**Background**

A service company repairs and recalibrates small measuring instruments, and builds its own test benches. Its technicians still lift every instrument in and out of the test fixtures by hand. The company needs a four-axis tabletop robot arm that picks, places and tilts one instrument at a time. It will build 40 a year.

**Goals**

- Handle 1 kg, gripper included, with its centre of mass up to 100 mm from the centre of the tool flange.
- Reach at least 430 mm from the shoulder axis to the last axis, and swing through at least 300° about the base.
- Turn the base, shoulder and elbow at 120°/s, and the tool's joint at 180°/s.
- Return to a taught point within 0.2 mm.
- Hold arm and load at every joint when the stop button is pressed or the power fails.
- Know its position at power-up, without a homing run.
- Let a technician change any joint's electronics with hand tools, without opening a gear.
- Go back onto its bench after service without new teaching.

**Constraints**

- Mass: 10.5 kg at most, so that one person can lift it into place.
- Bench: four M8 bolts on a 95 mm square, arm upright. The bench may be drilled for locating pins.
- Tool face: ISO 9409-1-31.5-4-M5.
- Supply: 48 V DC, 500 W. Supply, controller and stop circuit stand in a separate cabinet, and one plug connects the arm.
- Surroundings: dry rooms, IP20, behind the bench's guard.
- Cost: about €6,000 an arm for parts and labour.
- Maker: a small machining and welding shop. There is no budget for moulds, dies or casting patterns, and one fitter assembles each arm.

## Design

**What one kilogram asks of the joints**

1. **Size the drives at full stretch.** I allow 2.3 kg for the upper arm with the elbow's drive, 1.6 kg for the forearm with the wrist's, and 0.2 kg for the tool flange.
   - Shoulder: 9.81 × (2.3 × 0.20 + 1.6 × 0.43 + 0.2 × 0.49 + 1 × 0.59) = 18 N m.
   - Elbow: 9.81 × (1.6 × 0.15 + 0.2 × 0.21 + 1 × 0.31) = 5.8 N m.
   - Wrist: 9.81 × 1 × 0.1 = 1 N m.
   - Reaching 120°/s in 0.3 s is 7 rad/s². With about 1.1 kg m² at the shoulder, rotor included, that adds 8 N m, so the shoulder sees 26 N m while it moves.

**Links that fold past each other**

2. **Links of 280 and 208 mm.** They reach 488 mm. At the required 430 mm the elbow is still bent by 57°, so the arm doesn't work near its straight pose, where it loses control of one direction.

3. **Upper arm beside the forearm.** A forked elbow would keep the links in line, but needs a second bearing aligned with the first and stops the fold early. I set the upper arm 110 mm to one side and bring the forearm back by 107 mm, which leaves 55 mm between the tubes. The elbow can fold to 150°.

**One drive, used three times**

4. **Strain wave gears, 100:1.** A planetary gear with 3 arcminutes of play would move the wrist by 0.4 mm at 488 mm, twice the allowance. Size 17 is rated at 24 N m with a 54 N m peak, which covers 18 steady and 26 moving. Size 14, at 7.8 N m, can't carry the shoulder.

5. **The same size 17 drive in base, shoulder and elbow.** Size 14 would carry the elbow, but standing still would take 5.8 of its 7.8 N m. Size 17 leaves more for speeding up, and sharing gives one run of 120 sets of inner parts a year, and the cost aim favours that. The wrist takes size 14.

6. **Frameless motors on the gear's axis.** A packaged servo brings a second case, second bearings and a coupling. Here the stator is bonded into the joint housing and the rotor sits on the gear's input shaft. The large motor gives 0.5 N m; × 100 × 0.7 efficiency, that is 35 N m at the joint. It turns at 2,000 rpm, and the wrist's at 3,000.

7. **One crossed roller bearing per output.** It takes tilt in 10 mm of width at most. At the base, 26 N m over its 42.1 mm pitch circle is 2 × 26 / 0.0421 = 1.2 kN, against a rating of 8.36 kN; the weight above adds under 0.1 kN.

8. **Friction carries the torque.** Six M3 screws of class 12.9 clamp the gear's cup on a 19 mm circle. Plain steel faces would slip at 6 × 3.3 kN × 0.15 × 0.0095 m = 28 N m, below the gear's peak. A diamond-coated shim, at a friction of about 0.45, raises that to 85 N m.

**Holding still, and knowing where**

9. **A brake on every joint.** A 0.32 N m brake on the motor shaft holds 32 N m at the joint, against 18. The wrist asks for only 1 / 100 = 0.01 N m at the motor, but without a brake an off-centre load could swing down there when power fails. It takes the same brake as the others. That is 12 mm long, so the wrist's board stands 20 mm behind its wall; 10 mm would make the wrist shorter and 0.1 kg lighter, but leave no room for it.

10. **Two absolute encoders per joint, under one board.** The rotor's disc reads to 0.1°, or 0.001° at the joint. A 3 mm rod through the hollow shaft brings the output's angle back to the same board, and tells which turn the rotor is on.

**Housings, tubes and base**

11. **T-shaped housings milled from 6061-T6.** Patterns for castings are ruled out. Steel would weigh 2.9 times as much, on the moving links. The elbow's barrel is 72 mm across: 6 mm of wall round the 60 mm motor bore leaves 1.5 mm on each side of the M3 threads. The caps part at 9°, which keeps metal behind the stem and opens the far side, where the motor's plug slides in.

12. **Two hollow corner housings** turn the outputs into the links. Their open backs give access to the six M4 screws in each output hub.

13. **Tubes turned in one piece with their flanges.** The upper tube is 55 mm outside and 50 inside. At the gear's 54 N m peak it sees 54,000 / 5,180 mm³ = 10 MPa; its cable hole lies at the neutral axis. When the base swings, the hole is on the stressed side, but even five times 10 MPa at its edge is 50, against about 95 for 6061-T6 in fatigue. The worst of the eight M3 flange screws then sees 4 × 54 / (8 × 0.061) = 443 N.

14. **A welded steel base.** It doesn't move, so it can be the cheap heavy part. The base drive hangs down into the 110 mm pedestal, which keeps the shoulder axis 211 mm above the bench. The 94 mm opening underneath just passes the neck's screw heads, which span 93 mm. Two blind 5 mm dowel holes put the arm back in its place.

**Cables outside the joints**

15. **Conduits, not hollow joints.** Cables through the axes would need larger, dearer hollow gears, and the centre is taken by the encoder rod. One conduit runs from the base to the upper arm, one from there to the forearm, and a thin lead feeds the shoulder. The first has 690 mm free for the base's swing. All can be changed without opening a gear.

16. **A fuse and a power plug per joint.** A junction board on the base cover shares out the 48 V supply. The stop line alone feeds the brakes, so a broken wire drops them.

**Making**

- Base: laser-cut plate and sawn tube, welded. The top ring stands 0.5 mm proud, so that it can be faced and bored after welding without touching the tube. Then powder coat.
- Housings: milled from the block, then anodised.
- Neck, joint rings, caps, tubes and flanges: turned and drilled; the caps are then faced on the slant.
- Output hubs and rotor shafts: 42CrMo4, turned; the shafts' bearing seats are ground.
- Bought: gears, motors, brakes, bearings, seals, encoder magnets and cable fittings.

**Assembly and service**

1. Build each rotor shaft with its wave generator, bearings and rotor.
2. Build the gear unit round its bearing housing, and grease it.
3. Bond the stator into its housing, slide in the gear unit, pick the bearing's shim and screw on the clamp ring.
4. Add brake, encoders and board from the back, and run each drive alone.
5. Screw the turntable to the base's hub. The shoulder's blind stem then covers it, so the shoulder is fastened from below, through six 6 mm holes in the neck.
6. Bolt the neck to the pedestal, then add upper arm, elbow, forearm and wrist, pulling the cables through.
7. Plug in the boards, and close caps and base cover.

For service, three screws free a cap and four more free the board. The base's board is reached from below, with the arm off its bench.

**Check against the brief**

- Payload 1 kg: the gears' ratings cover it at full stretch (18 of 24 N m); load test to be done.
- Reach 430 mm: met, 488. Swing 300°: 340° allowed for; the conduit is to be tested at both ends.
- Speed: torque is sufficient, 35 N m against 26 at the shoulder, the worst joint; motor speed on 48 V to be tested.
- Return within 0.2 mm: to be tested. An encoder step is 0.009 mm at 488 mm.
- Hold at every joint: met. Each brake holds 32 N m, against 18 at the shoulder, 5.8 at the elbow and 1 at the wrist. Dropped at full speed, the shoulder's has 32 - 18 = 14 N m left, and stops the arm in 1.1 × 2.1 / 14 = 0.17 s.
- No homing: provided for, to be tested. The wrist travels ±170°, since +180° and -180° read the same, and a power failure could catch a longer travel there. Its brake keeps it inside while the power is off.
- Electronics changed without opening a gear: met. The motors have no Hall sensors, which would sit on the bonded stators, out of reach. The boards run the motors from the rotor's encoder instead: with ten pole pairs, its 0.1° is 10 × 0.1 = 1° of the motor's electrical turn. Running them this way is to be tested.
- Back on the bench without teaching: dowelled, to be tested.
- Mass 10.5 kg: met, 9.2 kg estimated, which leaves 1.3 kg for the missing hard stops.
- Bench face: met, four 9 mm holes on a 95 mm square. Tool face: met. The four M5 threads on 31.5 mm, the 40 mm pilot and the 5 mm pin match. Screw heads would leave only 4.3 mm of a 6 mm centre recess free, and a gripper with a longer boss wouldn't fit. So the recess is 6 - 4.3 = 1.7 mm deeper, 7.7 mm in all, and the flange stands out by as much more.
- Supply: three joints at 26 N m and 120°/s, with the wrist at its rating, take about 190 W before losses, out of 500 W; to be tested. One plug for the arm: met, by the 8-pin socket on the base.
- IP20: to be tested.
- Cost: €6,000 isn't shown. The shared drive, outside cables and welded base serve it, but bought parts and shop hours must be priced and added up before release.
- Maker: no moulds, dies or patterns, met; the metal pieces made are cut, welded, turned, milled or ground. Assembly by one fitter is to be tried on the first arm.

One weak spot must go: no joint has a hard stop, so the limits depend on the controller, and a fault there can swing the arm at someone teaching it. Base, shoulder and elbow need hard stops just past their limits, worked out for full speed: at the shoulder, their buffers must take 1.1 × 2.1² / 2 = 2.4 J with the motor still pushing, and keep the gear under its peak. These stops aren't in the model yet, and the arm can't be released without them. Inside the limits they protect nobody, so teaching is done at 250 mm/s at most, with an enabling switch in the stop circuit held in the hand.

Weak spots still to be put to the buyer: the conduits need free room behind and beside the base. A burnt-out stator is bonded in and takes its housing with it. The tool faces the upper arm, so a wide gripper limits the fold, and its cable must run outside the wrist.

design.py (build123d, millimetres) builds the pieces and their assembly, and ends with product, the parts list, where each made piece names the folder of its shop programs. Its other words: bodies: what moves as one, the first standing still; joins: how the copies of a body hold; joints: a tree, each at 0 in the pose drawn; couples: gears, screws, belts and cables; cables: drawn only; order: each copy with the way it comes from, and how far; show: about six seconds of the product at work; stands: false if it is held, hung or bolted down; mounted: what a wall, door or bench holds; yearly: how many are made in a year; spec: the ratings, loads, sizes and flows of such a product; drives: what moves each axis; tools: tool points with their payload; unit: two parts of one bought reducer or screw. Part 1 of 3:

FILE: design.py
"""Tabletop robot arm: four strain wave joints in orange T housings, two tube links and a black pedestal."""
import math
from types import SimpleNamespace as Sizes

from build123d import *


# ---------------------------------------------------------------- links and pose
UPPER_ARM = 280  # shoulder axis to elbow axis
FOREARM = 208  # elbow axis to wrist axis
SWING, LEAN, BEND = 12, -14, 135
RANGES = {"base": 170, "shoulder": 120, "elbow": 150, "wrist": 170}  # each way from home

# ---------------------------------------------------------------- screws, dowels and edges
METRIC = {  # ISO 261 pitch, tap drill, clearance hole; ISO 4762 head and key
    2.5: Sizes(pitch=0.45, core=2.05, clear=2.9, head=4.5, key=2),
    3: Sizes(pitch=0.5, core=2.5, clear=3.4, head=5.5, key=2.5),
    4: Sizes(pitch=0.7, core=3.3, clear=4.5, head=7, key=3),
    5: Sizes(pitch=0.8, core=4.2),
    12: Sizes(pitch=1.5, core=10.5),
    16: Sizes(pitch=1.5, core=14.5),
}
BUTTON = {2.5: Sizes(head=4.7, high=1.4, key=1.5), 3: Sizes(head=5.7, high=1.65, key=2)}  # ISO 7380
SUNK = Sizes(head=6.72, high=1.86, key=2, mouth=7.2)  # ISO 10642 M3, and its countersink on a round face
DOWEL, HUB_DOWEL = Sizes(d=2.5, long=6), Sizes(d=3, long=8)
TIGHT = 0.02  # a dowel's hole on the side that keeps it
EASY = 0.03  # play of a hub's dowel in the output: the pilot centres that, and the friction shims drive it
SNUG = 0.004  # a ball bearing's inner ring on its ground shaft, k5; it takes 0.006 of the bearing's C3 clearance
FLOAT = 0.02  # play of a ball bearing's outer ring in its seat, and of the circular spline's pilots
NIP = 0.25  # an output stands so far off its hub, so that it bears on the roller bearing's inner ring; 0.1 is left with the narrowest ring and the deepest seats
# A shim on the roller bearing's outer ring is picked, from 0.1 to 0.35 in steps of 0.05, to leave the loose clamp ring 0.05 to 0.1 off its seat. Tightened crosswise to 0.9 N m,
# 1.5 kN a screw, the ring then lies down on its rim with under 120 MPa in it, and presses the bearing with 4 to 9 kN
CLAMP_NIP, CLAMP_SHIM = 0.08, 0.2
SLIP = 0.03  # play of pilots and bonded seats
EDGE = 0.4  # chamfer of turned edges
LEAD_IN = 0.5  # chamfer of milled bores

# ---------------------------------------------------------------- base
PLATE = Sizes(side=118, thick=10, corner=6, bolts=95, bolt_hole=9)  # table face: four M8 on a 95 square
TABLE_PIN = Sizes(d=5, deep=6, x=53, y=35)  # two blind H7 holes, for the dowels that put the arm back in its place
COVER = Sizes(d=109, thick=2, recess=110, deep=4, opening=94, pcd=101, screws=4, drop=100)  # under the plate, over the boards and the neck's screws; it is plugged in at its drop
JUNCTION = Sizes(side=62, corner=4, thick=1.6, posts=54, hole=3.2, standoff=10, mouth=30)  # the board on the cover that fuses the four joints' feeds
BEAD = Sizes(leg=3, angle=22, count=4, round=1.4)  # MIG fillets: a stitch at each corner of the plate, and a seam round the box's end
PEDESTAL = Sizes(d=110, wall=3, high=94.5)
TOP_RING = Sizes(d=103.6, bore=78, thick=6, proud=0.5, pcd=86, screws=8, notch=12)  # stands proud of the tube, and is faced and bored after welding
BOX = Sizes(wide=60, high=60, wall=3, corner=6, axis=40, reach=80, window=32, end=2, socket_hole=20.5)
NECK = Sizes(d=80, high=35, flange=116, thick=10, barrel=77, outlet_r=49, grease_hole=5)
OUTLET_ANGLE, LEAD_ANGLE = 0, 90  # where the conduit and the shoulder's lead leave the flange
EARTH_ANGLE = 308  # the earth screw, under the top ring on the circle of the neck's screws; its thread and its seat are kept bare of powder
P_CLIP = Sizes(bore=12.4, wide=10, thick=1.2, bend=1, hole=4.4, screw=14, end=19, r=63, angle=15)  # a 12 clip, sprung open by the first conduit, holds that on the box
TURNTABLE = Sizes(d=76, high=8, gap=0.5, pcd=68, screws=6, sink=4.5, sight=2.5, dowel=30)  # sight: holes in the rim, at the screws' heads
ACCESS = Sizes(d=6, angle=30)  # holes up through the neck and its rings, for the turntable's screws and their driver

# ---------------------------------------------------------------- T housings: the barrel lies along z behind its front face, the stem points along x
SLANT = 9  # the caps part on a slant: the housing is long at its stem, and the cap thin
BLEND = 5  # radius between barrel and stem
# d: barrel; front, part, end: stem axis to the front face, the parting and the cap's face; room: bore under the cap
# stem: barrel axis to the stem's face; pilot, pocket: the stem's bores; cap_screw: angle of the first from the stem
SHOULDER = Sizes(d=80, front=47, part=40, end=53, room=68, stem_d=78, stem=52.5, pilot=56, pocket=56, cap_screw=180)
UPPER_CORNER = Sizes(d=80, front=40, part=28, end=39, room=68, stem_d=67, stem=43, pilot=54, pocket=46, cap_screw=0, screws=16)
ELBOW = Sizes(d=72, front=48, part=42.5, end=54, room=60, stem_d=67, stem=42, pilot=54, pocket=50, cap_screw=180)
FORE_CORNER = Sizes(d=70, front=36, part=28, end=40, room=58, stem_d=58, stem=38, pilot=47, pocket=40, cap_screw=0, screws=8)
WRIST = Sizes(d=64, front=39, part=37, end=47, room=54, stem_d=55, stem=34, pilot=36, pocket=36, cap_screw=180)
PILOT_DEPTH = 3
STEM_FLOOR = 3  # metal between a stem's pocket and the drive
CORNER_WALL, CORNER_BORE = 8, 40  # front wall of a corner and its pilot bore
CABLE_WAY = 10  # from a stem's pocket to the room under the cap
WAY_END = 23  # where it ends, from the drive's axis: clear of the brake and its screws
BUSH = Sizes(bore=8, long=6, glue=0.1)  # guards the wires in the cable way
GLAND_SEAT = Sizes(d=24, deep=2, back=5)  # opposite a corner's stem
LEAD_SEAT = Sizes(d=18, deep=1.2, x=42, angle=45)  # on the back of the shoulder's stem
CAP = Sizes(edge=2.5, floor=2.5, ledge=1, notch=5, sink=2.8, screws=3, thread=7)

# ---------------------------------------------------------------- tubes
UPPER_TUBE = Sizes(d=55, bore=50, flange=67, thick=6, pcd=61, m=3, screw=12, screws=8, long=UPPER_ARM - UPPER_CORNER.stem - ELBOW.stem)
FORE_TUBE = Sizes(d=48, bore=44, flange=58, thick=6, pcd=53, m=2.5, screw=10, screws=8, long=FOREARM - FORE_CORNER.stem - WRIST.stem, collar=53, lap=12, seat=45, spigot=11)
SPIGOT = 2.5
SADDLE = Sizes(long=44, wide=28, crest=3.5, boss=20, boss_high=6, screws=32, at=118, hole=17)  # at: from the tube's lower face

# ---------------------------------------------------------------- drives: z points to the output, 0 is the housing's front face
GEAR_17 = Sizes(name="strain wave reducer, cup component set 17, 100 to 1, 24 N m, with 48 h6 pilots", od=60, wide=6.5, pilot=48, lip=2.5, pcd=54, screws=12, pitch_d=43.18, cup=21.4, boss=27.2,
                spigot=3, bore=11, boss_pcd=19, hub=18.8, proud=4.6, shaft=8, grams=(70, 30, 45), rated=24, peak=54)
GEAR_14 = Sizes(name="strain wave reducer, cup component set 14, 100 to 1, 7.8 N m, with 39 h6 pilots and an 8 H7 bore", od=50, wide=6, pilot=39, lip=2, pcd=44, screws=6, pitch_d=35.56, cup=18.5, boss=23,
                spigot=2.4, bore=11, boss_pcd=17, hub=14.6, proud=4, shaft=8, grams=(40, 18, 27), rated=7.8, peak=28)
SPLINE_STEP = 1.5  # the circular spline's rear pilot; the front one is its lip
RATIO = 100
GEAR_HOLE, GEAR_BALLS = 3.5, 23
CUP_WALL, CUP_BOSS = 0.012, 0.084  # a flexspline's wall and boss, in pitch diameters
MOTOR_60 = Sizes(name="frameless torque motor 60 x 10, bore 33, 0.5 N m, without Hall sensors", od=60, stack=10, head=4.5, gap_d=43, bore=33, rim=1.8, wire=1.6, grams=(67.9, 70, 53.6, 0.5))
MOTOR_50 = Sizes(name="frameless torque motor 50 x 8, bore 26, 0.25 N m, without Hall sensors", od=50, stack=8, head=4, gap_d=35, bore=26, rim=1.6, wire=1.4, grams=(39.6, 43, 32.5, 0.4))
AIR_GAP, OVERHANG, LEAD_ROOM, SLOTS, POLES, LEAD_STUB = 0.6, 2, 2.5, 18, 20, 15
ROLLER_30 = Sizes(name="crossed roller bearing 30 x 55 x 10, split outer ring, 8.36 kN", bore=30, od=55, wide=10, pitch_d=42.1, roller=3.8, shim_bore=45, grams=(70.7, 49.3))
ROLLER_25 = Sizes(name="crossed roller bearing 25 x 41 x 8, split outer ring, 3.83 kN", bore=25, od=41, wide=8, pitch_d=32.7, roller=3, shim_bore=35, grams=(29, 21))
WAVE_19 = Sizes(name="wave spring washer for bearing 626, 18.6 x 15.3 x 0.25, 25 N", od=18.6, bore=15.3, thick=0.25, high=1, grams=0.17)  # 1.9 high when free
WAVE_16 = Sizes(name="wave spring washer for bearing 625, 15.6 x 12.8 x 0.2, 20 N", od=15.6, bore=12.8, thick=0.2, high=0.9, grams=0.12)  # 1.9 high when free
BALL_6800 = Sizes(name="deep groove ball bearing 6800-2RS C3, 10 x 19 x 5", bore=10, od=19, wide=5, race=12.9, ball=2.4, grams=(3.2, 2.4), wave=WAVE_19)  # both sizes are sealed, and keep the gear's grease from the motor
BALL_688 = Sizes(name="deep groove ball bearing 688-2RS C3, 8 x 16 x 5", bore=8, od=16, wide=5, race=10.6, ball=2.4, grams=(2.3, 1.7), wave=WAVE_16)
CIRCLIP = Sizes(name="shaft circlip DIN 471 8 x 0.8, groove 7.6 x 0.9", thick=0.8, groove=7.6, slot=0.9, back=1.5, lug=3.2, gap=1.8, grams=0.24)
SEAL = Sizes(bore=40, od=47, wide=4, lip=43, wall=1, grip=0.15)
BRAKE = Sizes(od=38, long=12, bore=12, pcd=33, flange=1.2, disc=2.5, disc_d=26, armature=1.8, gap=0.15, sleeve=4.4, hub=10.5, hub_long=5, screw=16)
TAIL = Sizes(d=7, flat=2.8, bore=3.4)  # rear end of a rotor shaft
FLAT = Sizes(deep=0.4, wide=4)  # under a set screw
ROD_D, ROD_LEAD_IN = 3, Sizes(long=1, deep=0.3)  # ground to h6 and Ra 0.4, with a taper that opens the seal's lip
# A lip seal in the rotor shaft's nose shuts the hollow shaft at the gear's end, where its lip runs in the grease: 0.5 m/s and 0.15 W at most
ROD_SEAL = Sizes(bore=ROD_D, od=6, wide=2, wall=0.4, grip=0.1)
NOSE = 4  # of a rotor shaft, past the wave generator
WASHER_THICK = 2
OUTPUT_WASHER = Sizes(d=30, bore=12, recess=30.5, sunk=1)  # spreads the hub's six M4 on the aluminium, to 120 MPa
FRICTION_SHIM = 0.15  # between cup and hub, where six M3 hold 85 N m with it; and on both sides of the roller bearing's inner ring, where six M4 hold 190 and the wrist's five M3 45
CUP_RELIEF = 0.65  # with the shim and the cup's own step, 1 mm for its floor to flex
WINDING_ROOM = 1  # round the end windings, and twice that to the steel screw heads
WALL = Sizes(thick=5, bore=20, slot=8)  # behind the motor; its slot passes the motor's plug
SLEEVE_GROOVE = Sizes(deep=1.2, wide=2, at=-3, cord=1.5)
FACE_GROOVE = Sizes(deep=0.75, cord=1)
RING = Sizes(thick=6, gap=1, sink=3.2, notch=6, pilot=1)  # the black joint rings
COLLAR_BEVEL = 1.5  # round the front of the wrist's collar
TOOL = Sizes(d=45, proud=6.7, pilot=40, pilot_long=3, recess=20, deep=7.7, pcd=31.5)  # pilot, recess and holes to ISO 9409-1-31.5-4-M5; 6 of the recess is free over the screws' heads
BOARD = Sizes(d=51, thick=1.6, flats=(42, 44), bay=16.5, bay_wide=19, bay_corner=1, posts=44, hole=2.7, clear=9.5)
# The boards' sockets: which way their wires leave, how far out the mouth lies, how far to the side, and the pins' pitch. The wires lie PLUG_RISE over the board.
# A driver board's power and signal plugs lie where the housing's slanted rim is high, and are pressed in from above. The others slide in from the side.
PLUGS = {"power": Sizes(angle=0, mouth=19.5, side=-6.6, pitch=2.2), "signal": Sizes(angle=0, mouth=19.5, side=2.2, pitch=1.7),
         "motor": Sizes(angle=180, mouth=15.2, side=0), "brake": Sizes(angle=270, mouth=20.5, side=0)}
FEEDS = {name: Sizes(angle=angle, mouth=JUNCTION.mouth, side=side, pitch=2 if "power" in name else 1.5) for name, angle, side in (
    ("inlet power", 0, -6), ("inlet signal", 0, 7.5), ("base power", 90, -17.5), ("base signal", 90, -6), ("shoulder power", 90, 5.5), ("shoulder signal", 90, 17),
    ("elbow power", 270, -11.5), ("trunk signal", 270, 0), ("wrist power", 270, 11.5))}
PLUG_RISE = 1.2
# The rotor's disc has two tracks, of 32 and 31 pole pairs, and gives its angle within a turn to 0.1 degree: a thousandth of a degree at the joint.
ENCODER = Sizes(ring=30, ring_bore=11.5, ring_thick=1.5, gap=1.4, reader=11.24, back=26, flange=1.5, sleeve=10.5, lap=3, pocket=8.3)
# The output's magnet is a solid disc, 85 mT at its chip. It only tells which turn the rotor is on, for which 1.8 degrees will do, and is read with the bridge off.
MAGNET = Sizes(d=6, thick=2, gap=2.2, holder=7.5, proud=0.3, socket=2, rod_gap=0.2)


def drive(**sizes):
    """A drive's stations along its axis, from the output back to the board."""
    g = Sizes(**sizes)
    g.bore = g.gear.od + 0.04  # the stator is bonded in it
    g.ring_top = g.ring - CLAMP_NIP
    g.roller_top = g.ring + RING.pilot
    g.ledge = g.roller_top + CLAMP_SHIM
    g.roller_low = g.roller_top - g.roller.wide
    g.hub_top = g.roller_top + 2.5
    g.cup_seat = g.roller_low - g.collar_thick - CUP_RELIEF
    g.cup_end = g.cup_seat - FRICTION_SHIM
    g.spline_front = g.cup_end - g.gear.cup
    g.spline_back = g.spline_front - g.gear.wide
    g.rod_seal = g.spline_front + NOSE - ROD_SEAL.wide - 0.3
    g.front_seal = g.spline_front + g.gear.lip + FACE_GROOVE.deep
    g.face_ring = g.gear.pilot - 2 * FACE_GROOVE.cord
    g.flange_back = g.spline_back - 3
    g.ball_front = g.spline_back - 6
    g.stack_front = g.flange_back - 3 - 2 * WINDING_ROOM - g.motor.head
    g.stack_back = g.stack_front - g.motor.stack
    g.rotor_back = g.stack_back - OVERHANG
    g.set_screw = g.rotor_back - 4.5
    g.tail = g.rotor_back - 7.5
    g.wall_front = g.stack_back - g.motor.head - LEAD_ROOM - 1
    g.wall_back = g.wall_front - WALL.thick
    g.board = g.wall_back - g.standoff
    g.shaft_end = g.board + BOARD.clear
    g.magnet = g.board + MAGNET.gap
    g.rod_end = g.magnet + MAGNET.thick + MAGNET.rod_gap
    g.leads_r = (g.motor.od / 2 - g.motor.rim + g.motor.gap_d / 2 + 1.3) / 2
    g.cable_way = g.wall_back - g.way_back
    g.wires = g.cable_way + 1.2
    return g


LARGE = drive(gear=GEAR_17, motor=MOTOR_60, roller=ROLLER_30, ball=BALL_6800, ring=10, clamp=RING.thick, brake=True, cup_room=45, hub_collar=38, collar_thick=3.2,
              hub_m=4, hub_pcd=21, hub_screws=6, dowel=(5.5, 0), body=46, neck=40, boss=24, bell=26, sleeve_ring=57, ring_screw=20, way_back=1, bush_sunk=4, slot_r=23.5, slot=21, standoff=20)
SMALL = drive(gear=GEAR_14, motor=MOTOR_50, roller=ROLLER_25, ball=BALL_688, ring=13, clamp=8, brake=True, cup_room=36.5, hub_collar=31, collar_thick=2.2,
              hub_m=3, hub_pcd=13.5, hub_screws=5, dowel=(6.75, 30), body=37, neck=32, boss=20, bell=22, sleeve_ring=47, ring_screw=25, way_back=-2.5, bush_sunk=2, slot_r=19, slot=18, standoff=20)
# The rings on a drive's front: their diameter and the clamp ring's, their screw circle, and the angle of the grease plug.
BASE_JOINT = Sizes(name="Base", drive=LARGE, d=TURNTABLE.d, clamp_d=TURNTABLE.d, pcd=TURNTABLE.pcd, screws=12, grease=60)  # sunk in the neck
SHOULDER_JOINT = Sizes(name="Shoulder", drive=LARGE, d=SHOULDER.d, clamp_d=SHOULDER.d - 1, pcd=SHOULDER.d - 6, screws=16, grease=247.5)
ELBOW_JOINT = Sizes(name="Elbow", drive=LARGE, d=ELBOW.d, clamp_d=ELBOW.d - 1, pcd=ELBOW.d - 6, screws=16, grease=SHOULDER_JOINT.grease)
WRIST_JOINT = Sizes(name="Wrist", drive=SMALL, d=WRIST.d, clamp_d=WRIST.d, pcd=WRIST.d - 8, screws=8, grease=None)

CLAMP_TOP = LARGE.ring + RING.thick
FLANGE_LOW = CLAMP_TOP + RING.gap
CORNER_FACE = FLANGE_LOW + RING.thick
FLANGE_TOP = CORNER_FACE + PILOT_DEPTH
WASHER_SEAT = FLANGE_TOP - OUTPUT_WASHER.sunk
TURNTABLE_LOW = CLAMP_TOP + TURNTABLE.gap
TURNTABLE_TOP = TURNTABLE_LOW + TURNTABLE.high
NECK_FOOT = CLAMP_TOP - NECK.high - NECK.thick
TOOL_FACE = SMALL.ring + SMALL.clamp + TOOL.proud
PEDESTAL_TOP = PLATE.thick + PEDESTAL.high + TOP_RING.proud

UP, DOWN = (Align.CENTER, Align.CENTER, Align.MIN), (Align.CENTER, Align.CENTER, Align.MAX)
FLIP = Rot(180, 0, 0)


# ================================================================ patterns of holes; each place has its z pointing out of the hole
def polar(r, angle):
    return r * math.cos(math.radians(angle)), r * math.sin(math.radians(angle))


def circle(pcd, count, start=None):
    """Points on a bolt circle; without a start they straddle the x axis."""
    return [polar(pcd / 2, (180 / count if start is None else start) + k * 360 / count) for k in range(count)]


def square(side):
    return [(x * side / 2, y * side / 2) for x, y in ((1, 1), (-1, 1), (-1, -1), (1, -1))]


def on_top(z, points):
    return [Pos(x, y, z) for x, y in points]


def under(z, points):
    return [Pos(x, y, z) * FLIP for x, y in points]


def around(d, z, count, start=0):
    return [Rot(0, 0, start + k * 360 / count) * Pos(d / 2, 0, z) * Rot(0, 90, 0) for k in range(count)]


def stem_face(h):
    return Plane((h.stem, 0, -h.front), x_dir=(0, 0, 1), z_dir=(1, 0, 0)).location


def on_stem(h, points):
    return [stem_face(h) * place for place in on_top(0, points)]


def drilled(places, d, depth, through=True, lead=0):
    """lead: how far the metal may rise round the mouth, on a slant or in a hollow."""
    return Sizes(places=places, d=d, depth=depth, through=through, lead=lead, m=0, ream=0)


def tapped(places, m, thread, depth=None, lead=0):
    """Without a depth for the drill, the hole is tapped through."""
    return Sizes(places=places, d=METRIC[m].core, depth=depth or thread, through=not depth, lead=lead, m=m, thread=thread, ream=0)


def reamed(places, d, depth, through=False):
    return Sizes(places=places, d=round(d - 0.2, 1), depth=depth + (0 if through else 0.8), through=through, lead=0, m=0, ream=d, thread=depth)


def dowel_hole(places, dowel=DOWEL, tight=False, play=0):
    return reamed(places, dowel.d + play - TIGHT * tight, dowel.long / 2 + 0.5)


def cut_holes(*patterns):
    """Holes in the part that is being built; threads are plain, at their major diameter."""
    for p in patterns:
        with Locations(*[place * Pos(0, 0, p.lead) for place in p.places]):
            Cylinder(p.d / 2, p.depth + p.lead, align=DOWN, mode=Mode.SUBTRACT)
            if p.m or p.ream:
                Cylinder((p.m or p.ream) / 2, p.thread + p.lead, align=DOWN, mode=Mode.SUBTRACT)


def notches(z, pcd, count, start, wide):
    """Seats for screw heads, open to the rim."""
    with BuildSketch(Plane.XY.offset(z)) as sketch:
        with PolarLocations(pcd / 2 + wide / 2, count, start_angle=start):
            SlotCenterToCenter(wide, wide)
    return sketch.sketch


# ================================================================ turned shapes: diameters from the top down, each with the z at which it ends
def turned(top, outside, inside, edge=EDGE, bevel=0):
    """bevel: a larger chamfer round the top."""
    return Sizes(top=top, low=outside[-1][1], outside=outside, inside=inside, edge=edge, bevel=bevel)


def contour(shape, inner=False):
    """The outside or the inside as points (r, z) from the top down, with a chamfer on every edge that stands out."""
    steps, way = (shape.inside, 1) if inner else (shape.outside, -1)
    points, start = [], shape.top
    for k, (d, end) in enumerate(steps):
        for z, along, neighbour in ((start, -1, k - 1), (end, 1, k + 1)):
            face = way * (steps[neighbour][0] - d) / 2 if 0 <= neighbour < len(steps) else math.inf
            if not 0 <= neighbour < len(steps):
                face = (shape.outside[0 if along < 0 else -1][0] - shape.inside[0 if along < 0 else -1][0]) / 2
            c = round(min(shape.edge, 0.3 * face, 0.4 * (start - end)), 2) if face > 0 and d else 0
            if z == shape.top and not inner:
                c = max(c, shape.bevel)
            points += [(d / 2 + way * c, z), (d / 2, z + along * c)][::-along] if c else [(d / 2, z)]
        start = end
    return points


def section(shape):
    with BuildSketch(Plane.XZ) as sketch:
        with BuildLine():
            Polyline(*contour(shape), *contour(shape, inner=True)[::-1], close=True)
        make_face()
    return sketch.sketch


def groove(d, top, wide):
    with BuildSketch(Plane.XZ) as sketch:
        with Locations((d / 2, top)):
            Rectangle(5, wide, align=(Align.MIN, Align.MAX))
    return sketch.sketch


def turned_piece(shape, *patterns):
    with BuildPart() as piece:
        revolve(section(shape), axis=Axis.Z)
        cut_holes(*patterns)
    return piece.part


# ================================================================ base
TABLE_BOLTS = square(PLATE.bolts)
NECK_SCREWS, NECK_DOWEL = circle(TOP_RING.pcd, TOP_RING.screws), [(-TOP_RING.pcd / 2, 0)]
OUTLETS = [polar(NECK.outlet_r, angle) for angle in (OUTLET_ANGLE, LEAD_ANGLE)]
PEDESTAL_WINDOW = drilled(around(PEDESTAL.d, BOX.axis - PLATE.thick, 1), BOX.window, 2 * PEDESTAL.wall)  # into the box
BOX_START = math.floor(math.sqrt(PEDESTAL.d**2 - BOX.wide**2) / 2) + 2  # the cope's tips are cut off square

COVER_SCREWS = circle(COVER.pcd, COVER.screws)
PLATE_COVER_HOLES = tapped(under(COVER.deep, COVER_SCREWS), 3, PLATE.thick - COVER.deep)
PLATE_PIN_HOLES = reamed(under(0, [(side * TABLE_PIN.x, side * TABLE_PIN.y) for side in (1, -1)]), TABLE_PIN.d, TABLE_PIN.deep)
JUNCTION_POSTS = square(JUNCTION.posts)


def plate_outline():
    with BuildSketch() as sketch:
        RectangleRounded(PLATE.side, PLATE.side, PLATE.corner)
        Circle(COVER.opening / 2, mode=Mode.SUBTRACT)
        with Locations(*TABLE_BOLTS):
            Circle(PLATE.bolt_hole / 2, mode=Mode.SUBTRACT)
    return sketch.sketch


def make_base_plate():
    with BuildPart() as plate:
        extrude(plate_outline(), PLATE.thick)
        Cylinder(COVER.recess / 2, COVER.deep, align=UP, mode=Mode.SUBTRACT)
        cut_holes(PLATE_COVER_HOLES, PLATE_PIN_HOLES)
    return plate.part


def make_base_cover():
    with BuildPart() as cover:
        with BuildSketch():
            Circle(COVER.d / 2)
            with Locations(*COVER_SCREWS, *JUNCTION_POSTS):
                Circle(METRIC[3].clear / 2, mode=Mode.SUBTRACT)
        extrude(amount=COVER.thick)
    return cover.part


def junction_outline():
    with BuildSketch() as sketch:
        RectangleRounded(JUNCTION.side, JUNCTION.side, JUNCTION.corner)
    return sketch.sketch


def make_junction_board():
    with BuildPart() as board:
        extrude(junction_outline(), JUNCTION.thick)
        with Locations(*JUNCTION_POSTS):
            Hole(JUNCTION.hole / 2)
    return board.part


def make_pedestal():
    with BuildPart() as tube:
        with BuildSketch():
            Circle(PEDESTAL.d / 2)
            Circle(PEDESTAL.d / 2 - PEDESTAL.wall, mode=Mode.SUBTRACT)
        extrude(amount=PEDESTAL.high)
        cut_holes(PEDESTAL_WINDOW)
    return tube.part


EARTH_SCREW = polar(TOP_RING.pcd / 2, EARTH_ANGLE)
TOP_RING_HOLES = [drilled(on_top(TOP_RING.thick, NECK_SCREWS), METRIC[4].clear, TOP_RING.thick), reamed(on_top(TOP_RING.thick, NECK_DOWEL), HUB_DOWEL.d, TOP_RING.thick, through=True),
                  tapped(on_top(TOP_RING.thick, [EARTH_SCREW]), 4, TOP_RING.thick)]


def top_ring_outline(bore=TOP_RING.bore):
    with BuildSketch() as sketch:
        Circle(TOP_RING.d / 2)
        Circle(bore / 2, mode=Mode.SUBTRACT)
        for angle in (OUTLET_ANGLE, LEAD_ANGLE):  # ways for the two cables
            with PolarLocations(NECK.outlet_r + TOP_RING.notch / 2, 1, start_angle=angle):
                SlotCenterToCenter(TOP_RING.notch, TOP_RING.notch, mode=Mode.SUBTRACT)
    return sketch.sketch


def make_top_ring():
    with BuildPart() as ring:
        extrude(top_ring_outline(), TOP_RING.thick)
        cut_bores(Pos(0, 0, TOP_RING.thick), [(TOP_RING.bore, TOP_RING.thick)])
        cut_holes(*TOP_RING_HOLES)
    return ring.part


P_CLIP_HOLE = tapped(on_top(BOX.high / 2, [polar(P_CLIP.r + P_CLIP.screw, P_CLIP.angle)]), 4, BOX.wall)


def make_box():
    with BuildPart() as box:
        with BuildSketch(Plane.YZ.offset(BOX_START)):
            RectangleRounded(BOX.wide, BOX.high, BOX.corner)
            RectangleRounded(BOX.wide - 2 * BOX.wall, BOX.high - 2 * BOX.wall, BOX.corner - BOX.wall, mode=Mode.SUBTRACT)
        extrude(amount=BOX.reach - BOX_START)
        Cylinder(PEDESTAL.d / 2, BOX.high, mode=Mode.SUBTRACT)  # coped to the pedestal
        cut_holes(P_CLIP_HOLE)
    return box.part


def make_box_end():
    with BuildPart() as end:
        with BuildSketch():
            RectangleRounded(BOX.wide - BOX.wall, BOX.high - BOX.wall, BOX.corner - BOX.wall / 2)  # leaves a corner for the weld
        extrude(amount=BOX.end)
        Hole(BOX.socket_hole / 2)  # for a GX20 panel socket; its 20.2 is widened for the laser and the coat
    return end.part


def make_plate_bead():
    with BuildPart() as bead:
        with BuildSketch(Plane.XZ):
            with BuildLine():
                r = PEDESTAL.d / 2
                Polyline((r, BEAD.leg), (r, 0), (r + BEAD.leg, 0))
                RadiusArc((r + BEAD.leg, 0), (r, BEAD.leg), -2 * BEAD.leg)
            make_face()
        revolve(axis=Axis.Z, revolution_arc=BEAD.angle)
    return bead.part


def make_box_bead():
    with BuildPart() as bead:
        with BuildSketch():
            RectangleRounded(BOX.wide, BOX.high, BOX.corner)
            RectangleRounded(BOX.wide - BOX.wall, BOX.high - BOX.wall, BOX.corner - BOX.wall / 2, mode=Mode.SUBTRACT)
        extrude(amount=BOX.end)
        fillet(bead.faces().sort_by(Axis.Z)[-1].outer_wire().edges(), BEAD.round)
    return bead.part


# ================================================================ what every drive housing has inside
def drive_bores(g):
    """Diameters from the front face to the wall: for gear and stator, and for the end windings."""
    return [(g.bore, g.stack_back), (g.motor.od - 2 * (g.motor.rim - WINDING_ROOM), g.wall_front)]


def front_holes(j):
    return [tapped(on_top(0, circle(j.pcd, j.screws)), 3, 8.2, 9.7), dowel_hole(on_top(0, [(j.pcd / 2, 0)]), tight=True)]


POSTS = circle(BOARD.posts, 4)
BRAKE_SCREWS = circle(BRAKE.pcd, 3, 0)


def phase_leads(g):
    return [polar(g.leads_r, 180 + k * 360 / SLOTS) for k in (-1, 0, 1)]


def wall_holes(g):
    """For the shaft, and the screws of board and brake."""
    return [drilled(under(g.wall_back, [(0, 0)]), WALL.bore, WALL.thick), tapped(under(g.wall_back, POSTS + BRAKE_SCREWS * g.brake), 2.5, WALL.thick)]


def wall_slot(g):
    """For the three phase leads with their plug."""
    with BuildSketch(Plane.XY.offset(g.wall_back)) as sketch:
        with Locations((-g.slot_r, 0)):
            SlotOverall(g.slot, WALL.slot, rotation=90)
    return sketch.sketch


def grease_place(j, d):
    return around(d, j.drive.roller_low + j.drive.roller.wide / 2, 1, j.grease)


def access_holes(z, depth, face=on_top):
    return drilled(face(z, circle(TURNTABLE.pcd, TURNTABLE.screws, ACCESS.angle)), ACCESS.d, depth)


NECK_SHAPE = turned(CLAMP_TOP, [(NECK.d, NECK_FOOT + NECK.thick), (NECK.flange, NECK_FOOT), (TOP_RING.bore - 2 * SLIP, NECK_FOOT - TOP_RING.thick), (NECK.barrel, LARGE.wall_back)],
                    [(BASE_JOINT.d + 0.2, 0), *drive_bores(LARGE), (0, LARGE.wall_back)], edge=0.6)
NECK_FOOT_HOLES = [tapped(under(NECK_FOOT, NECK_SCREWS), 4, 7.1, 8.3), dowel_hole(under(NECK_FOOT, NECK_DOWEL), HUB_DOWEL, tight=True)]
NECK_OUTLETS = tapped(on_top(NECK_FOOT + NECK.thick, OUTLETS), 12, NECK.thick)
NECK_GREASE_HOLE = drilled(grease_place(BASE_JOINT, NECK.d), NECK.grease_hole, (NECK.d - BASE_JOINT.d) / 2 + 0.5)  # at the back, over the base's grease plug


def make_neck():
    with BuildPart() as neck:
        revolve(section(NECK_SHAPE), axis=Axis.Z)
        extrude(wall_slot(LARGE), WALL.thick, mode=Mode.SUBTRACT)
        cut_holes(*front_holes(BASE_JOINT), access_holes(0, -LARGE.wall_back), *wall_holes(LARGE), *NECK_FOOT_HOLES, NECK_OUTLETS, NECK_GREASE_HOLE)
    return neck.part


# ================================================================ T housings and caps
def parting_z(h, x):
    return -h.front - h.part - x * math.tan(math.radians(SLANT))


def parting(h):
    return Plane((0, 0, parting_z(h, 0)), x_dir=(0, 1, 0), z_dir=(math.sin(math.radians(SLANT)), 0, math.cos(math.radians(SLANT))))


def cap_screws(h):
    return circle((h.d + h.room) / 2, CAP.screws, h.cap_screw)


def cap_holes(h):
    return tapped([Pos(x, y, parting_z(h, x)) * FLIP for x, y in cap_screws(h)], 2.5, CAP.thread, CAP.thread + 1.5, lead=0.5)


def tee(h):
    """The outside of a housing: barrel and stem, blended, and cut to its three faces."""
    with BuildPart() as body:
        with Locations((0, 0, -h.front)):
            Cylinder(h.d / 2, 2 * h.d, rotation=(0, 0, 180))
        with BuildSketch(Plane.YZ):
            with Locations((0, -h.front)):
                Circle(h.stem_d / 2)
        extrude(amount=h.d)
        fillet(body.edges().filter_by(GeomType.CIRCLE, reverse=True).filter_by(GeomType.LINE, reverse=True), BLEND)
        split(bisect_by=Plane.XY, keep=Keep.BOTTOM)
        split(bisect_by=parting(h), keep=Keep.TOP)
        split(bisect_by=Plane.YZ.offset(h.stem), keep=Keep.BOTTOM)
    return body.part


def cut_bores(mouth, bores, lead_in=LEAD_IN):
    """Stepped bores (diameter, depth) under a face, with a chamfer at the mouth."""
    with Locations(mouth):
        for d, depth in bores:
            Cylinder(d / 2, depth, align=DOWN, mode=Mode.SUBTRACT)
        if lead_in:
            Cone(bores[0][0] / 2, bores[0][0] / 2 + lead_in, lead_in, align=DOWN, mode=Mode.SUBTRACT)


def stem_bores(h, g=None):
    """A drive housing's stem is blind; a corner's opens into its barrel."""
    depth = h.stem - g.gear.od / 2 - STEM_FLOOR if g else h.stem - math.sqrt(h.room**2 - h.pocket**2) / 2 + 1
    return [(h.pilot, PILOT_DEPTH), (h.pocket, depth)] if h.pilot > h.pocket else [(h.pocket, depth)]


def cable_way(h, g):
    floor = stem_bores(h, g)[-1][1]
    return drilled([stem_face(h) * Pos(g.cable_way + h.front, 0, -floor)], CABLE_WAY + BUSH.glue, h.stem - floor - WAY_END, through=False)


def flange_holes(h, tube):
    thread = tube.screw - tube.thick + 1
    return [tapped(on_stem(h, circle(tube.pcd, tube.screws)), tube.m, thread, thread + 1.5), dowel_hole(on_stem(h, [(0, tube.pcd / 2)]), tight=True)]


def drive_housing(h, j):
    g = j.drive
    with BuildPart() as housing:
        add(tee(h))
        cut_bores(Pos(), [(d, -z) for d, z in drive_bores(g)])
        cut_bores(Pos(0, 0, g.wall_back), [(h.room, h.d)], lead_in=0)
        extrude(wall_slot(g), WALL.thick, mode=Mode.SUBTRACT)
        cut_holes(*front_holes(j), *wall_holes(g), cable_way(h, g), cap_holes(h))
    return housing.part


# Six M3 and a dowel hold the shoulder on the turntable. Their friction alone carries 100 N m, and with the base at SWING they stand over the neck's access holes.
TURNTABLE_SCREWS = circle(TURNTABLE.pcd, TURNTABLE.screws, -SWING)
TURNTABLE_DOWEL = [polar(TURNTABLE.pcd / 2, TURNTABLE.dowel - SWING)]
SHOULDER_STEM_HOLES = [tapped(on_stem(SHOULDER, [(x, -y) for x, y in TURNTABLE_SCREWS]), 3, 9.5, 11), dowel_hole(on_stem(SHOULDER, [(x, -y) for x, y in TURNTABLE_DOWEL]), HUB_DOWEL, tight=True)]
LEAD_PLACE = Pos(LEAD_SEAT.x, 0, -SHOULDER.front) * Rot(LEAD_SEAT.angle, 0, 0) * Pos(0, 0, SHOULDER.stem_d / 2 - LEAD_SEAT.deep)
LEAD_HOLE = tapped([LEAD_PLACE], 12, (SHOULDER.stem_d - SHOULDER.pocket) / 2)


def make_shoulder_housing():
    with BuildPart() as housing:
        add(drive_housing(SHOULDER, SHOULDER_JOINT))
        cut_bores(stem_face(SHOULDER), stem_bores(SHOULDER, LARGE))
        with Locations(LEAD_PLACE):
            Cylinder(LEAD_SEAT.d / 2, LEAD_SEAT.deep + BLEND, align=UP, mode=Mode.SUBTRACT)
        cut_holes(*SHOULDER_STEM_HOLES, LEAD_HOLE)
    return housing.part


def make_elbow_housing():
    with BuildPart() as housing:
        add(drive_housing(ELBOW, ELBOW_JOINT))
        cut_bores(stem_face(ELBOW), stem_bores(ELBOW, LARGE))
        cut_holes(*flange_holes(ELBOW, UPPER_TUBE))
    return housing.part


WRIST_SPIGOT = Sizes(d=FORE_TUBE.seat - SLIP, long=FORE_TUBE.spigot)
WRIST_SPIGOT_HOLES = tapped([stem_face(WRIST) * place for place in around(FORE_TUBE.seat, FORE_TUBE.lap / 2, FORE_TUBE.screws, 180 / FORE_TUBE.screws)], 3, (FORE_TUBE.seat - WRIST.pocket) / 2 + 0.5)


def make_wrist_housing():
    with BuildPart() as housing:
        add(drive_housing(WRIST, WRIST_JOINT))
        with Locations(stem_face(WRIST)):
            Cylinder(WRIST_SPIGOT.d / 2, WRIST_SPIGOT.long, align=UP)
        chamfer(housing.edges().group_by(Axis.X)[-1], LEAD_IN)
        cut_bores(stem_face(WRIST) * Pos(0, 0, WRIST_SPIGOT.long), [(d, depth + WRIST_SPIGOT.long) for d, depth in stem_bores(WRIST, SMALL)])
        cut_holes(WRIST_SPIGOT_HOLES)
    return housing.part


def corner_pcd(h):
    return h.d - 6


def corner_dowel(h):
    return [((CORNER_BORE + h.room) / 4, 0)]


def corner_holes(h):
    return [tapped(on_top(0, circle(corner_pcd(h), h.screws)), 3, 6.2, 7.7), dowel_hole(on_top(0, corner_dowel(h)), tight=True)]


def gland_place(h):
    return Pos(GLAND_SEAT.deep - h.d / 2, 0, -h.front - GLAND_SEAT.back) * Rot(0, -90, 0)


def gland_hole(h):
    return tapped([gland_place(h)], 16, (h.d - h.room) / 2)


def corner_housing(h, tube):
    with BuildPart() as housing:
        add(tee(h))
        cut_bores(Pos(), [(CORNER_BORE, CORNER_WALL)])
        cut_bores(Pos(0, 0, -CORNER_WALL), [(h.room, h.d)], lead_in=0)
        cut_bores(stem_face(h), stem_bores(h))
        with Locations(gland_place(h)):
            Cylinder(GLAND_SEAT.d / 2, GLAND_SEAT.deep, align=UP, mode=Mode.SUBTRACT)
        cut_holes(*corner_holes(h), *flange_holes(h, tube), gland_hole(h), cap_holes(h))
    return housing.part


def make_upper_corner():
    return corner_housing(UPPER_CORNER, UPPER_TUBE)


def make_forearm_corner():
    return corner_housing(FORE_CORNER, FORE_TUBE)


def cap_shape(h):
    """A cap before its rim is slanted. Caps keep their housing's coordinates."""
    face = -h.front - h.end
    return turned(round(parting_z(h, -h.d / 2) + 0.5, 1), [(h.d, face)], [(h.room - 2 * CAP.ledge, face + CAP.floor), (0, face)], edge=0)


def cap_screw_holes(h):
    shape = cap_shape(h)
    return drilled(under(shape.low, cap_screws(h)), METRIC[2.5].clear, shape.top - shape.low)


def cap(h):
    shape = cap_shape(h)
    with BuildPart() as lid:
        revolve(section(shape), axis=Axis.Z)
        fillet(lid.faces().sort_by(Axis.Z)[0].edges(), CAP.edge)
        split(bisect_by=parting(h), keep=Keep.BOTTOM)
        extrude(notches(shape.low, (h.d + h.room) / 2, CAP.screws, h.cap_screw, CAP.notch), CAP.sink, mode=Mode.SUBTRACT)
        cut_holes(cap_screw_holes(h))
    return lid.part


def make_shoulder_cap():
    return cap(SHOULDER)


def make_upper_corner_cap():
    return cap(UPPER_CORNER)


def make_elbow_cap():
    return cap(ELBOW)


def make_forearm_corner_cap():
    return cap(FORE_CORNER)


def make_wrist_cap():
    return cap(WRIST)


# ================================================================ tubes: z runs outward along the link from the first flange's face
def tube_flange_holes(tube, face, z, side):
    return [drilled(face(z, circle(tube.pcd, tube.screws)), METRIC[tube.m].clear, tube.thick), dowel_hole(face(z, [(0, side * tube.pcd / 2)]))]


UPPER_TUBE_SHAPE = turned(UPPER_TUBE.long + SPIGOT, [(ELBOW.pilot - SLIP, UPPER_TUBE.long), (UPPER_TUBE.flange, UPPER_TUBE.long - UPPER_TUBE.thick), (UPPER_TUBE.d, UPPER_TUBE.thick),
                                                     (UPPER_TUBE.flange, 0), (UPPER_CORNER.pilot - SLIP, -SPIGOT)], [(UPPER_TUBE.bore, -SPIGOT)])
UPPER_TUBE_LOW_HOLES = tube_flange_holes(UPPER_TUBE, under, 0, 1)
UPPER_TUBE_TOP_HOLES = tube_flange_holes(UPPER_TUBE, on_top, UPPER_TUBE.long, -1)
SADDLE_PLACE = around(UPPER_TUBE.d, SADDLE.at, 1)[0]
SADDLE_SCREWS = [(x * SADDLE.screws / 2, 0) for x in (-1, 1)]
TUBE_SADDLE_HOLES = [drilled([SADDLE_PLACE], SADDLE.hole, 5), tapped([SADDLE_PLACE * place for place in on_top(0, SADDLE_SCREWS)], 2.5, 3)]
SADDLE_TOP = SADDLE.crest + SADDLE.boss_high
SADDLE_HOLES = [tapped(on_top(SADDLE_TOP, [(0, 0)]), 16, SADDLE_TOP + 2), drilled(on_top(SADDLE.crest, SADDLE_SCREWS), METRIC[2.5].clear, SADDLE.crest + 0.5)]
FORE_TUBE_SHAPE = turned(FORE_TUBE.long, [(FORE_TUBE.collar, FORE_TUBE.long - FORE_TUBE.lap), (FORE_TUBE.d, FORE_TUBE.thick), (FORE_TUBE.flange, 0), (FORE_CORNER.pilot - SLIP, -SPIGOT)],
                         [(FORE_TUBE.seat, FORE_TUBE.long - FORE_TUBE.spigot - 0.5), (FORE_TUBE.bore, -SPIGOT)])
FORE_TUBE_HOLES = tube_flange_holes(FORE_TUBE, under, 0, 1)
COLLAR_HOLES = drilled(around(FORE_TUBE.collar, FORE_TUBE.long - FORE_TUBE.lap / 2, FORE_TUBE.screws, 180 / FORE_TUBE.screws), METRIC[3].clear, (FORE_TUBE.collar - FORE_TUBE.bore) / 2 + 0.5)


def make_upper_tube():
    return turned_piece(UPPER_TUBE_SHAPE, *UPPER_TUBE_LOW_HOLES, *UPPER_TUBE_TOP_HOLES, *TUBE_SADDLE_HOLES)


def make_forearm_tube():
    with BuildPart() as tube:
        revolve(section(FORE_TUBE_SHAPE), axis=Axis.Z)
        cut_holes(*FORE_TUBE_HOLES, COLLAR_HOLES)
        with Locations(*COLLAR_HOLES.places):
            Cone(1, SUNK.mouth / 2, SUNK.mouth / 2 - 1, align=DOWN, mode=Mode.SUBTRACT)
    return tube.part


def make_saddle():
    """Carries the second conduit's fitting; x runs along the tube, whose crest is z = 0."""
    with BuildPart() as saddle:
        with BuildSketch(Plane.XY.offset(SADDLE.crest)):
            SlotOverall(SADDLE.long, SADDLE.wide)
        extrude(amount=-SADDLE.wide / 2)
        Cylinder(SADDLE.boss / 2, SADDLE_TOP, align=UP)
        with Locations((0, 0, -UPPER_TUBE.d / 2)):
            Cylinder(UPPER_TUBE.d / 2, SADDLE.long + 2, rotation=(0, 90, 0), mode=Mode.SUBTRACT)
        cut_holes(*SADDLE_HOLES)
    return saddle.part


# ================================================================ joint rings, in the drive's coordinates
def bearing_housing_shape(j):
    g = j.drive
    return turned(g.ring_top, [(j.d, 0), (g.gear.od, g.spline_front)], [(g.roller.od, g.roller_low), (g.cup_room, g.front_seal), (g.gear.pilot, g.spline_front)])


def sleeve_groove(g):
    return g.gear.od - 2 * SLEEVE_GROOVE.deep, SLEEVE_GROOVE.at, SLEEVE_GROOVE.wide


def bearing_housing_holes(j):
    """Those along the axis through the ring, and those for the circular spline."""
    g = j.drive
    ring = [drilled(on_top(g.ring_top, circle(j.pcd, j.screws)), METRIC[3].clear, g.ring_top), reamed(on_top(g.ring_top, [(j.pcd / 2, 0)]), DOWEL.d, g.ring_top, through=True)]
    return Sizes(ring=ring + [access_holes(g.ring_top, g.ring_top)] * (j is BASE_JOINT), spline=tapped(under(g.spline_front, circle(g.gear.pcd, g.gear.screws)), 3, 8, 9.5))


def grease_hole(j):
    return tapped(grease_place(j, j.d), 3, 6, (j.d - j.drive.roller.od) / 2 + 0.5)


def bearing_housing(j):
    """Holds the crossed roller bearing; its sleeve runs back round the flexspline, and centres the circular spline by its lip."""
    holes = bearing_housing_holes(j)
    with BuildPart() as ring:
        revolve(section(bearing_housing_shape(j)), axis=Axis.Z)
        revolve(groove(*sleeve_groove(j.drive)), axis=Axis.Z, mode=Mode.SUBTRACT)
        cut_holes(*holes.ring, holes.spline)
        if j.grease:
            cut_holes(grease_hole(j))
    return ring.part


def make_base_bearing_housing():
    return bearing_housing(BASE_JOINT)


def make_shoulder_bearing_housing():
    return bearing_housing(SHOULDER_JOINT)


def make_elbow_bearing_housing():
    return bearing_housing(ELBOW_JOINT)


def make_wrist_bearing_housing():
    return bearing_housing(WRIST_JOINT)


SEAL_TOP = CLAMP_TOP - 0.7
WRIST_SEAL_LOW = SMALL.roller_top + 2


def clamp_ring_shape(j):
    g = j.drive
    if g is LARGE:
        return turned(CLAMP_TOP, [(j.clamp_d, g.ring)], [(SEAL.lip, SEAL_TOP), (SEAL.od, g.ledge), (g.roller.od + SLIP, g.ring)], edge=0.3)
    return turned(g.ring + g.clamp, [(j.clamp_d, g.ring)], [(SEAL.od, WRIST_SEAL_LOW), (g.roller.shim_bore, g.ledge), (g.roller.od + SLIP, g.ring)], edge=0.3, bevel=COLLAR_BEVEL)


def clamp_ring_holes(j):
    return [drilled(on_top(j.drive.ring + j.drive.clamp, circle(j.pcd, j.screws)), METRIC[3].clear, j.drive.clamp)] + [access_holes(CLAMP_TOP, RING.thick)] * (j is BASE_JOINT)


def clamp_ring(j):
    with BuildPart() as ring:
        revolve(section(clamp_ring_shape(j)), axis=Axis.Z)
        extrude(notches(CLAMP_TOP, j.pcd, j.screws, 180 / j.screws, RING.notch), -RING.sink, mode=Mode.SUBTRACT)
        cut_holes(*clamp_ring_holes(j))
    return ring.part


def make_base_clamp_ring():
    return clamp_ring(BASE_JOINT)


def make_shoulder_clamp_ring():
    return clamp_ring(SHOULDER_JOINT)


def make_elbow_clamp_ring():
    return clamp_ring(ELBOW_JOINT)


COLLAR_SINKS = drilled(clamp_ring_holes(WRIST_JOINT)[0].places, RING.notch, RING.sink, through=False)


def make_wrist_collar():
    return turned_piece(clamp_ring_shape(WRIST_JOINT), *clamp_ring_holes(WRIST_JOINT), COLLAR_SINKS)


def hub_screws(g):
    """Six places; the wrist's dowel takes the first."""
    return circle(g.hub_pcd, 6, 30)[-g.hub_screws:]


def hub_dowel(g):
    return [polar(*g.dowel)]


def output_shape(top, *steps):
    """An output: the pilot into what it carries, its disc, and the boss that clamps the bearing's inner ring and runs in the seal."""
    low = LARGE.roller_top + FRICTION_SHIM
    return turned(top, [*steps, (SEAL.bore, low)], [(OUTPUT_WASHER.recess, WASHER_SEAT), (0, LARGE.hub_top), (LARGE.roller.bore + SLIP, low)])


def output_flange_shape(h):
    return output_shape(FLANGE_TOP, (CORNER_BORE - 2 * SLIP, CORNER_FACE), (h.d - 1, FLANGE_LOW))


OUTPUT_HOLES = [drilled(under(LARGE.hub_top, hub_screws(LARGE)), METRIC[4].clear, WASHER_SEAT - LARGE.hub_top), dowel_hole(under(LARGE.hub_top, hub_dowel(LARGE)), HUB_DOWEL, play=EASY)]


def output_flange_holes(h):
    return [drilled(under(FLANGE_LOW, circle(corner_pcd(h), h.screws)), METRIC[3].clear, RING.thick), reamed(under(FLANGE_LOW, corner_dowel(h)), DOWEL.d, RING.thick, through=True)]


def output_flange(h):
    with BuildPart() as flange:
        revolve(section(output_flange_shape(h)), axis=Axis.Z)
        extrude(notches(FLANGE_LOW, corner_pcd(h), h.screws, 180 / h.screws, RING.notch), RING.sink, mode=Mode.SUBTRACT)
        cut_holes(*OUTPUT_HOLES, *output_flange_holes(h))
    return flange.part


def make_shoulder_output_flange():
    return output_flange(UPPER_CORNER)


def make_elbow_output_flange():
    return output_flange(FORE_CORNER)


TURNTABLE_SHAPE = output_shape(TURNTABLE_TOP + SPIGOT, (SHOULDER.pilot - SLIP, TURNTABLE_TOP), (TURNTABLE.d, TURNTABLE_LOW))
TURNTABLE_HOLES = Sizes(up=drilled(under(TURNTABLE_LOW, TURNTABLE_SCREWS), METRIC[3].clear, TURNTABLE.high), sinks=drilled(under(TURNTABLE_LOW, TURNTABLE_SCREWS), RING.notch, TURNTABLE.sink, through=False),
                        dowel=reamed(under(TURNTABLE_LOW, TURNTABLE_DOWEL), HUB_DOWEL.d, TURNTABLE.high, through=True),
                        rim=drilled(around(TURNTABLE.d, TURNTABLE_LOW + TURNTABLE.sink - 1.5, TURNTABLE.screws, -SWING), TURNTABLE.sight, (TURNTABLE.d - TURNTABLE.pcd) / 2))


def make_turntable_ring():
    """The base's output flange."""
    return turned_piece(TURNTABLE_SHAPE, *OUTPUT_HOLES, *vars(TURNTABLE_HOLES).values())


def make_output_washer():
    return washer_ring(OUTPUT_WASHER.d, OUTPUT_WASHER.bore, hub_screws(LARGE), LARGE.hub_m)


TOOL_FLOOR = TOOL_FACE - TOOL.deep
TOOL_SHAPE = turned(TOOL_FACE, [(TOOL.pilot - FLOAT, TOOL_FACE - TOOL.pilot_long), (TOOL.d, TOOL_FACE - TOOL.proud + 0.5), (SEAL.bore, WRIST_SEAL_LOW + 0.4), (SMALL.hub_collar, SMALL.roller_top + FRICTION_SHIM)],
                    [(TOOL.recess, TOOL_FLOOR), (0, SMALL.hub_top), (SMALL.roller.bore + SLIP, SMALL.roller_top + FRICTION_SHIM)])
TOOL_HOLES = Sizes(hub=drilled(on_top(TOOL_FLOOR, hub_screws(SMALL)), METRIC[3].clear, TOOL_FLOOR - SMALL.hub_top), dowel=reamed(on_top(TOOL_FLOOR, hub_dowel(SMALL)), HUB_DOWEL.d + EASY, TOOL_FLOOR - SMALL.hub_top, through=True),
                   tool=tapped(on_top(TOOL_FACE, circle(TOOL.pcd, 4)), 5, 6, 7.5), pin=reamed(on_top(TOOL_FACE, [(TOOL.pcd / 2, 0)]), 5, 6))


def make_tool_flange():
    return turned_piece(TOOL_SHAPE, *vars(TOOL_HOLES).values())


# ================================================================ inside the drives
def hub_shape(g):
    return turned(g.hub_top - NIP, [(g.roller.bore, g.roller_low - FRICTION_SHIM), (g.hub_collar, g.roller_low - g.collar_thick), (g.gear.boss, g.cup_seat), (g.gear.bore - 0.02, g.cup_end - g.gear.spigot)], [(ROD_D + SLIP, g.cup_end - g.gear.spigot)])

def cup_screws(g):
    return circle(g.gear.boss_pcd, 6, 0)


def hub_holes(g):
    return Sizes(front=tapped(on_top(g.hub_top - NIP, hub_screws(g)), g.hub_m, 2 * g.hub_m + 0.2, 2 * g.hub_m + 1.8), dowel=dowel_hole(on_top(g.hub_top - NIP, hub_dowel(g)), HUB_DOWEL, tight=True),
                 back=tapped(under(g.cup_seat, cup_screws(g)), 3, 8, 9.5))


def make_large_output_hub():
    return turned_piece(hub_shape(LARGE), *vars(hub_holes(LARGE)).values())


def make_small_output_hub():
    return turned_piece(hub_shape(SMALL), *vars(hub_holes(SMALL)).values())


WASHER_BORE = 8


def washer_ring(d, bore, screws, m, thick=WASHER_THICK):
    with BuildPart() as washer:
        with BuildSketch():
            Circle(d / 2)
            Circle(bore / 2, mode=Mode.SUBTRACT)
            with Locations(*screws):
                Circle(METRIC[m].clear / 2, mode=Mode.SUBTRACT)
        extrude(amount=thick)
    return washer.part


def cup_washer(g, bore=WASHER_BORE, thick=WASHER_THICK):
    return washer_ring(g.gear.boss, bore, cup_screws(g), 3, thick)


def make_large_cup_washer():
    return cup_washer(LARGE)


def make_small_cup_washer():
    return cup_washer(SMALL)


def motor_flange_shape(g):
    """Closes the gear, centred on the circular spline's rear pilot, and carries both bearings of the rotor shaft in a boss that reaches into the rotor."""
    return turned(g.spline_back + SPLINE_STEP, [(g.gear.od - 0.2, g.flange_back), (g.body, g.ball_front), (g.neck, g.ball_front - 2), (g.boss, g.stack_back)],
                  [(g.gear.pilot, g.spline_back - FACE_GROOVE.deep), (g.ball.od + 2, g.ball_front), (g.ball.od + FLOAT, g.ball_front - g.ball.wide),
                   (g.ball.od - 2.5, g.stack_back + g.ball.wide + g.ball.wave.high), (g.ball.od + FLOAT, g.stack_back)], edge=0.3)


def motor_flange_holes(g):
    return drilled(on_top(g.spline_back + SPLINE_STEP, circle(g.gear.pcd, g.gear.screws)), METRIC[3].clear, g.spline_back + SPLINE_STEP - g.flange_back)


def make_large_motor_flange():
    return turned_piece(motor_flange_shape(LARGE), motor_flange_holes(LARGE))


def make_small_motor_flange():
    return turned_piece(motor_flange_shape(SMALL), motor_flange_holes(SMALL))


def shaft_shape(g, stock=0):
    """stock: left on the bearings' seat for grinding."""
    return turned(g.spline_front + NOSE, [(g.gear.shaft - 0.01, g.spline_back - g.gear.proud), (g.ball.bore + 2, g.ball_front), (g.ball.bore + SNUG + stock, g.tail), (TAIL.d, g.shaft_end)],
                  [(ROD_SEAL.od, g.rod_seal), (TAIL.bore, g.shaft_end)], edge=0.3)


def clip_groove(g):
    return CIRCLIP.groove, g.spline_front + CIRCLIP.slot, CIRCLIP.slot


def shaft_flats(g):
    """Each as its angle, its distance from the axis, and its two ends."""
    cam = g.spline_back - g.gear.proud + 0.3
    flats = [(angle, g.gear.shaft / 2 - FLAT.deep, cam + FLAT.wide, cam) for angle in (0, 90)]
    flats.append((0, g.ball.bore / 2 - FLAT.deep, g.set_screw + FLAT.wide / 2, g.set_screw - FLAT.wide / 2))
    return flats + [(0, TAIL.flat, g.tail - 1, g.shaft_end)] * g.brake


def rotor_shaft(g):
    with BuildPart() as shaft:
        revolve(section(shaft_shape(g)), axis=Axis.Z)
        revolve(groove(*clip_groove(g)), axis=Axis.Z, mode=Mode.SUBTRACT)
        for angle, height, top, low in shaft_flats(g):
            with Locations(Rot(0, 0, angle) * Pos(height, 0, low)):
                Box(2, g.ball.bore, top - low, align=(Align.MIN, Align.CENTER, Align.MIN), mode=Mode.SUBTRACT)
    return shaft.part


def make_large_rotor_shaft():
    return rotor_shaft(LARGE)


def make_small_rotor_shaft():
    return rotor_shaft(SMALL)


def rotor_hub_shape(g):
    return turned(g.stack_front + OVERHANG, [(g.motor.bore - SLIP, g.rotor_back), (g.motor.bore + 3, g.rotor_back - 1.5), (g.ball.bore + 8, g.tail)],
                  [(g.bell, g.stack_back - 1), (g.ball.bore + SLIP, g.tail)], edge=0.3)


def rotor_hub_hole(g):
    return tapped(around(g.ball.bore + 8, g.set_screw, 1), 3, 4.5)


def make_large_rotor_hub():
    return turned_piece(rotor_hub_shape(LARGE), rotor_hub_hole(LARGE))


def make_small_rotor_hub():
    return turned_piece(rotor_hub_shape(SMALL), rotor_hub_hole(SMALL))


def spacer_shape(g, long=None):
    """Between the two ball bearings' inner rings; a short one lies between the rear one and the rotor hub."""
    return turned(long or g.ball_front - g.stack_back - 2 * g.ball.wide, [(g.ball.bore + 2, 0)], [(g.ball.bore + 0.1, 0)], edge=0.2)


def make_large_spacer():
    return turned_piece(spacer_shape(LARGE))


def make_small_spacer():
    return turned_piece(spacer_shape(SMALL))


def make_large_shim():
    return turned_piece(spacer_shape(LARGE, 1))


def make_small_shim():
    return turned_piece(spacer_shape(SMALL, 1))


# The magnet holder's origin is the magnet's face, and the encoder hub's is the shaft's end. The output's rod passes through the hub without touching it.
MAGNET_HOLDER_SHAPE = turned(MAGNET.thick + MAGNET.socket, [(MAGNET.holder, MAGNET.proud)], [(ROD_D + SLIP, MAGNET.thick), (MAGNET.d + 0.1, MAGNET.proud)], edge=0.2)
RING_SEAT = ENCODER.gap + ENCODER.ring_thick - BOARD.clear
HOLDER_TOP = MAGNET.gap + MAGNET_HOLDER_SHAPE.top - BOARD.clear
ENCODER_HUB_SHAPE = turned(ENCODER.lap, [(ENCODER.sleeve, RING_SEAT + ENCODER.flange), (ENCODER.back, RING_SEAT), (ENCODER.ring_bore - SLIP, RING_SEAT - 1)],
                           [(TAIL.d + SLIP, 0), (TAIL.bore, HOLDER_TOP + 0.5), (ENCODER.pocket, RING_SEAT - 1)], edge=0.2)


def make_magnet_holder():
    return turned_piece(MAGNET_HOLDER_SHAPE)


def make_encoder_hub():
    return turned_piece(ENCODER_HUB_SHAPE)


def rod_length(g):
    return round(g.hub_top - 0.5 - g.rod_end, 1)


def rod_profile(g):
    return [(ROD_D / 2 - ROD_LEAD_IN.deep, 0), (ROD_D / 2, ROD_LEAD_IN.long), (ROD_D / 2, rod_length(g))]


def encoder_rod(g):
    with BuildPart() as rod:
        with BuildSketch(Plane.XZ):
            Polygon((0, 0), *rod_profile(g), (0, rod_length(g)), align=None)
        revolve(axis=Axis.Z)
    return rod.part


def make_long_encoder_rod():
    return encoder_rod(LARGE)


def make_short_encoder_rod():
    return encoder_rod(SMALL)


def board_outline():
    with BuildSketch() as sketch:
        Circle(BOARD.d / 2)
        Rectangle(*BOARD.flats, mode=Mode.INTERSECT)  # the bus and the brake's leads each pass at a flat
        with Locations((-BOARD.bay, 0)):  # and the motor's leads through a bay in a third
            RectangleRounded(BOARD.bay, BOARD.bay_wide, BOARD.bay_corner, align=(Align.MAX, Align.CENTER), mode=Mode.SUBTRACT)
    return sketch.sketch


def make_driver_board():
    with BuildPart() as board:
        extrude(board_outline(), BOARD.thick)
        with Locations(*POSTS):
            Hole(BOARD.hole / 2)
    return board.part


# ================================================================ bought parts, drawn simply
def bush(od, bore, low, top, edge=0):
    return turned_piece(turned(top, [(od, low)], [(bore, low)], edge))


def make_friction_shim(g):
    return cup_washer(g, g.gear.bore + 0.2, FRICTION_SHIM)


def make_bearing_shim(g):
    return bush(g.hub_collar, g.roller.bore + 0.1, 0, FRICTION_SHIM)


def make_clamp_shim(g):
    return bush(g.roller.od - 0.1, g.roller.shim_bore, 0, CLAMP_SHIM)
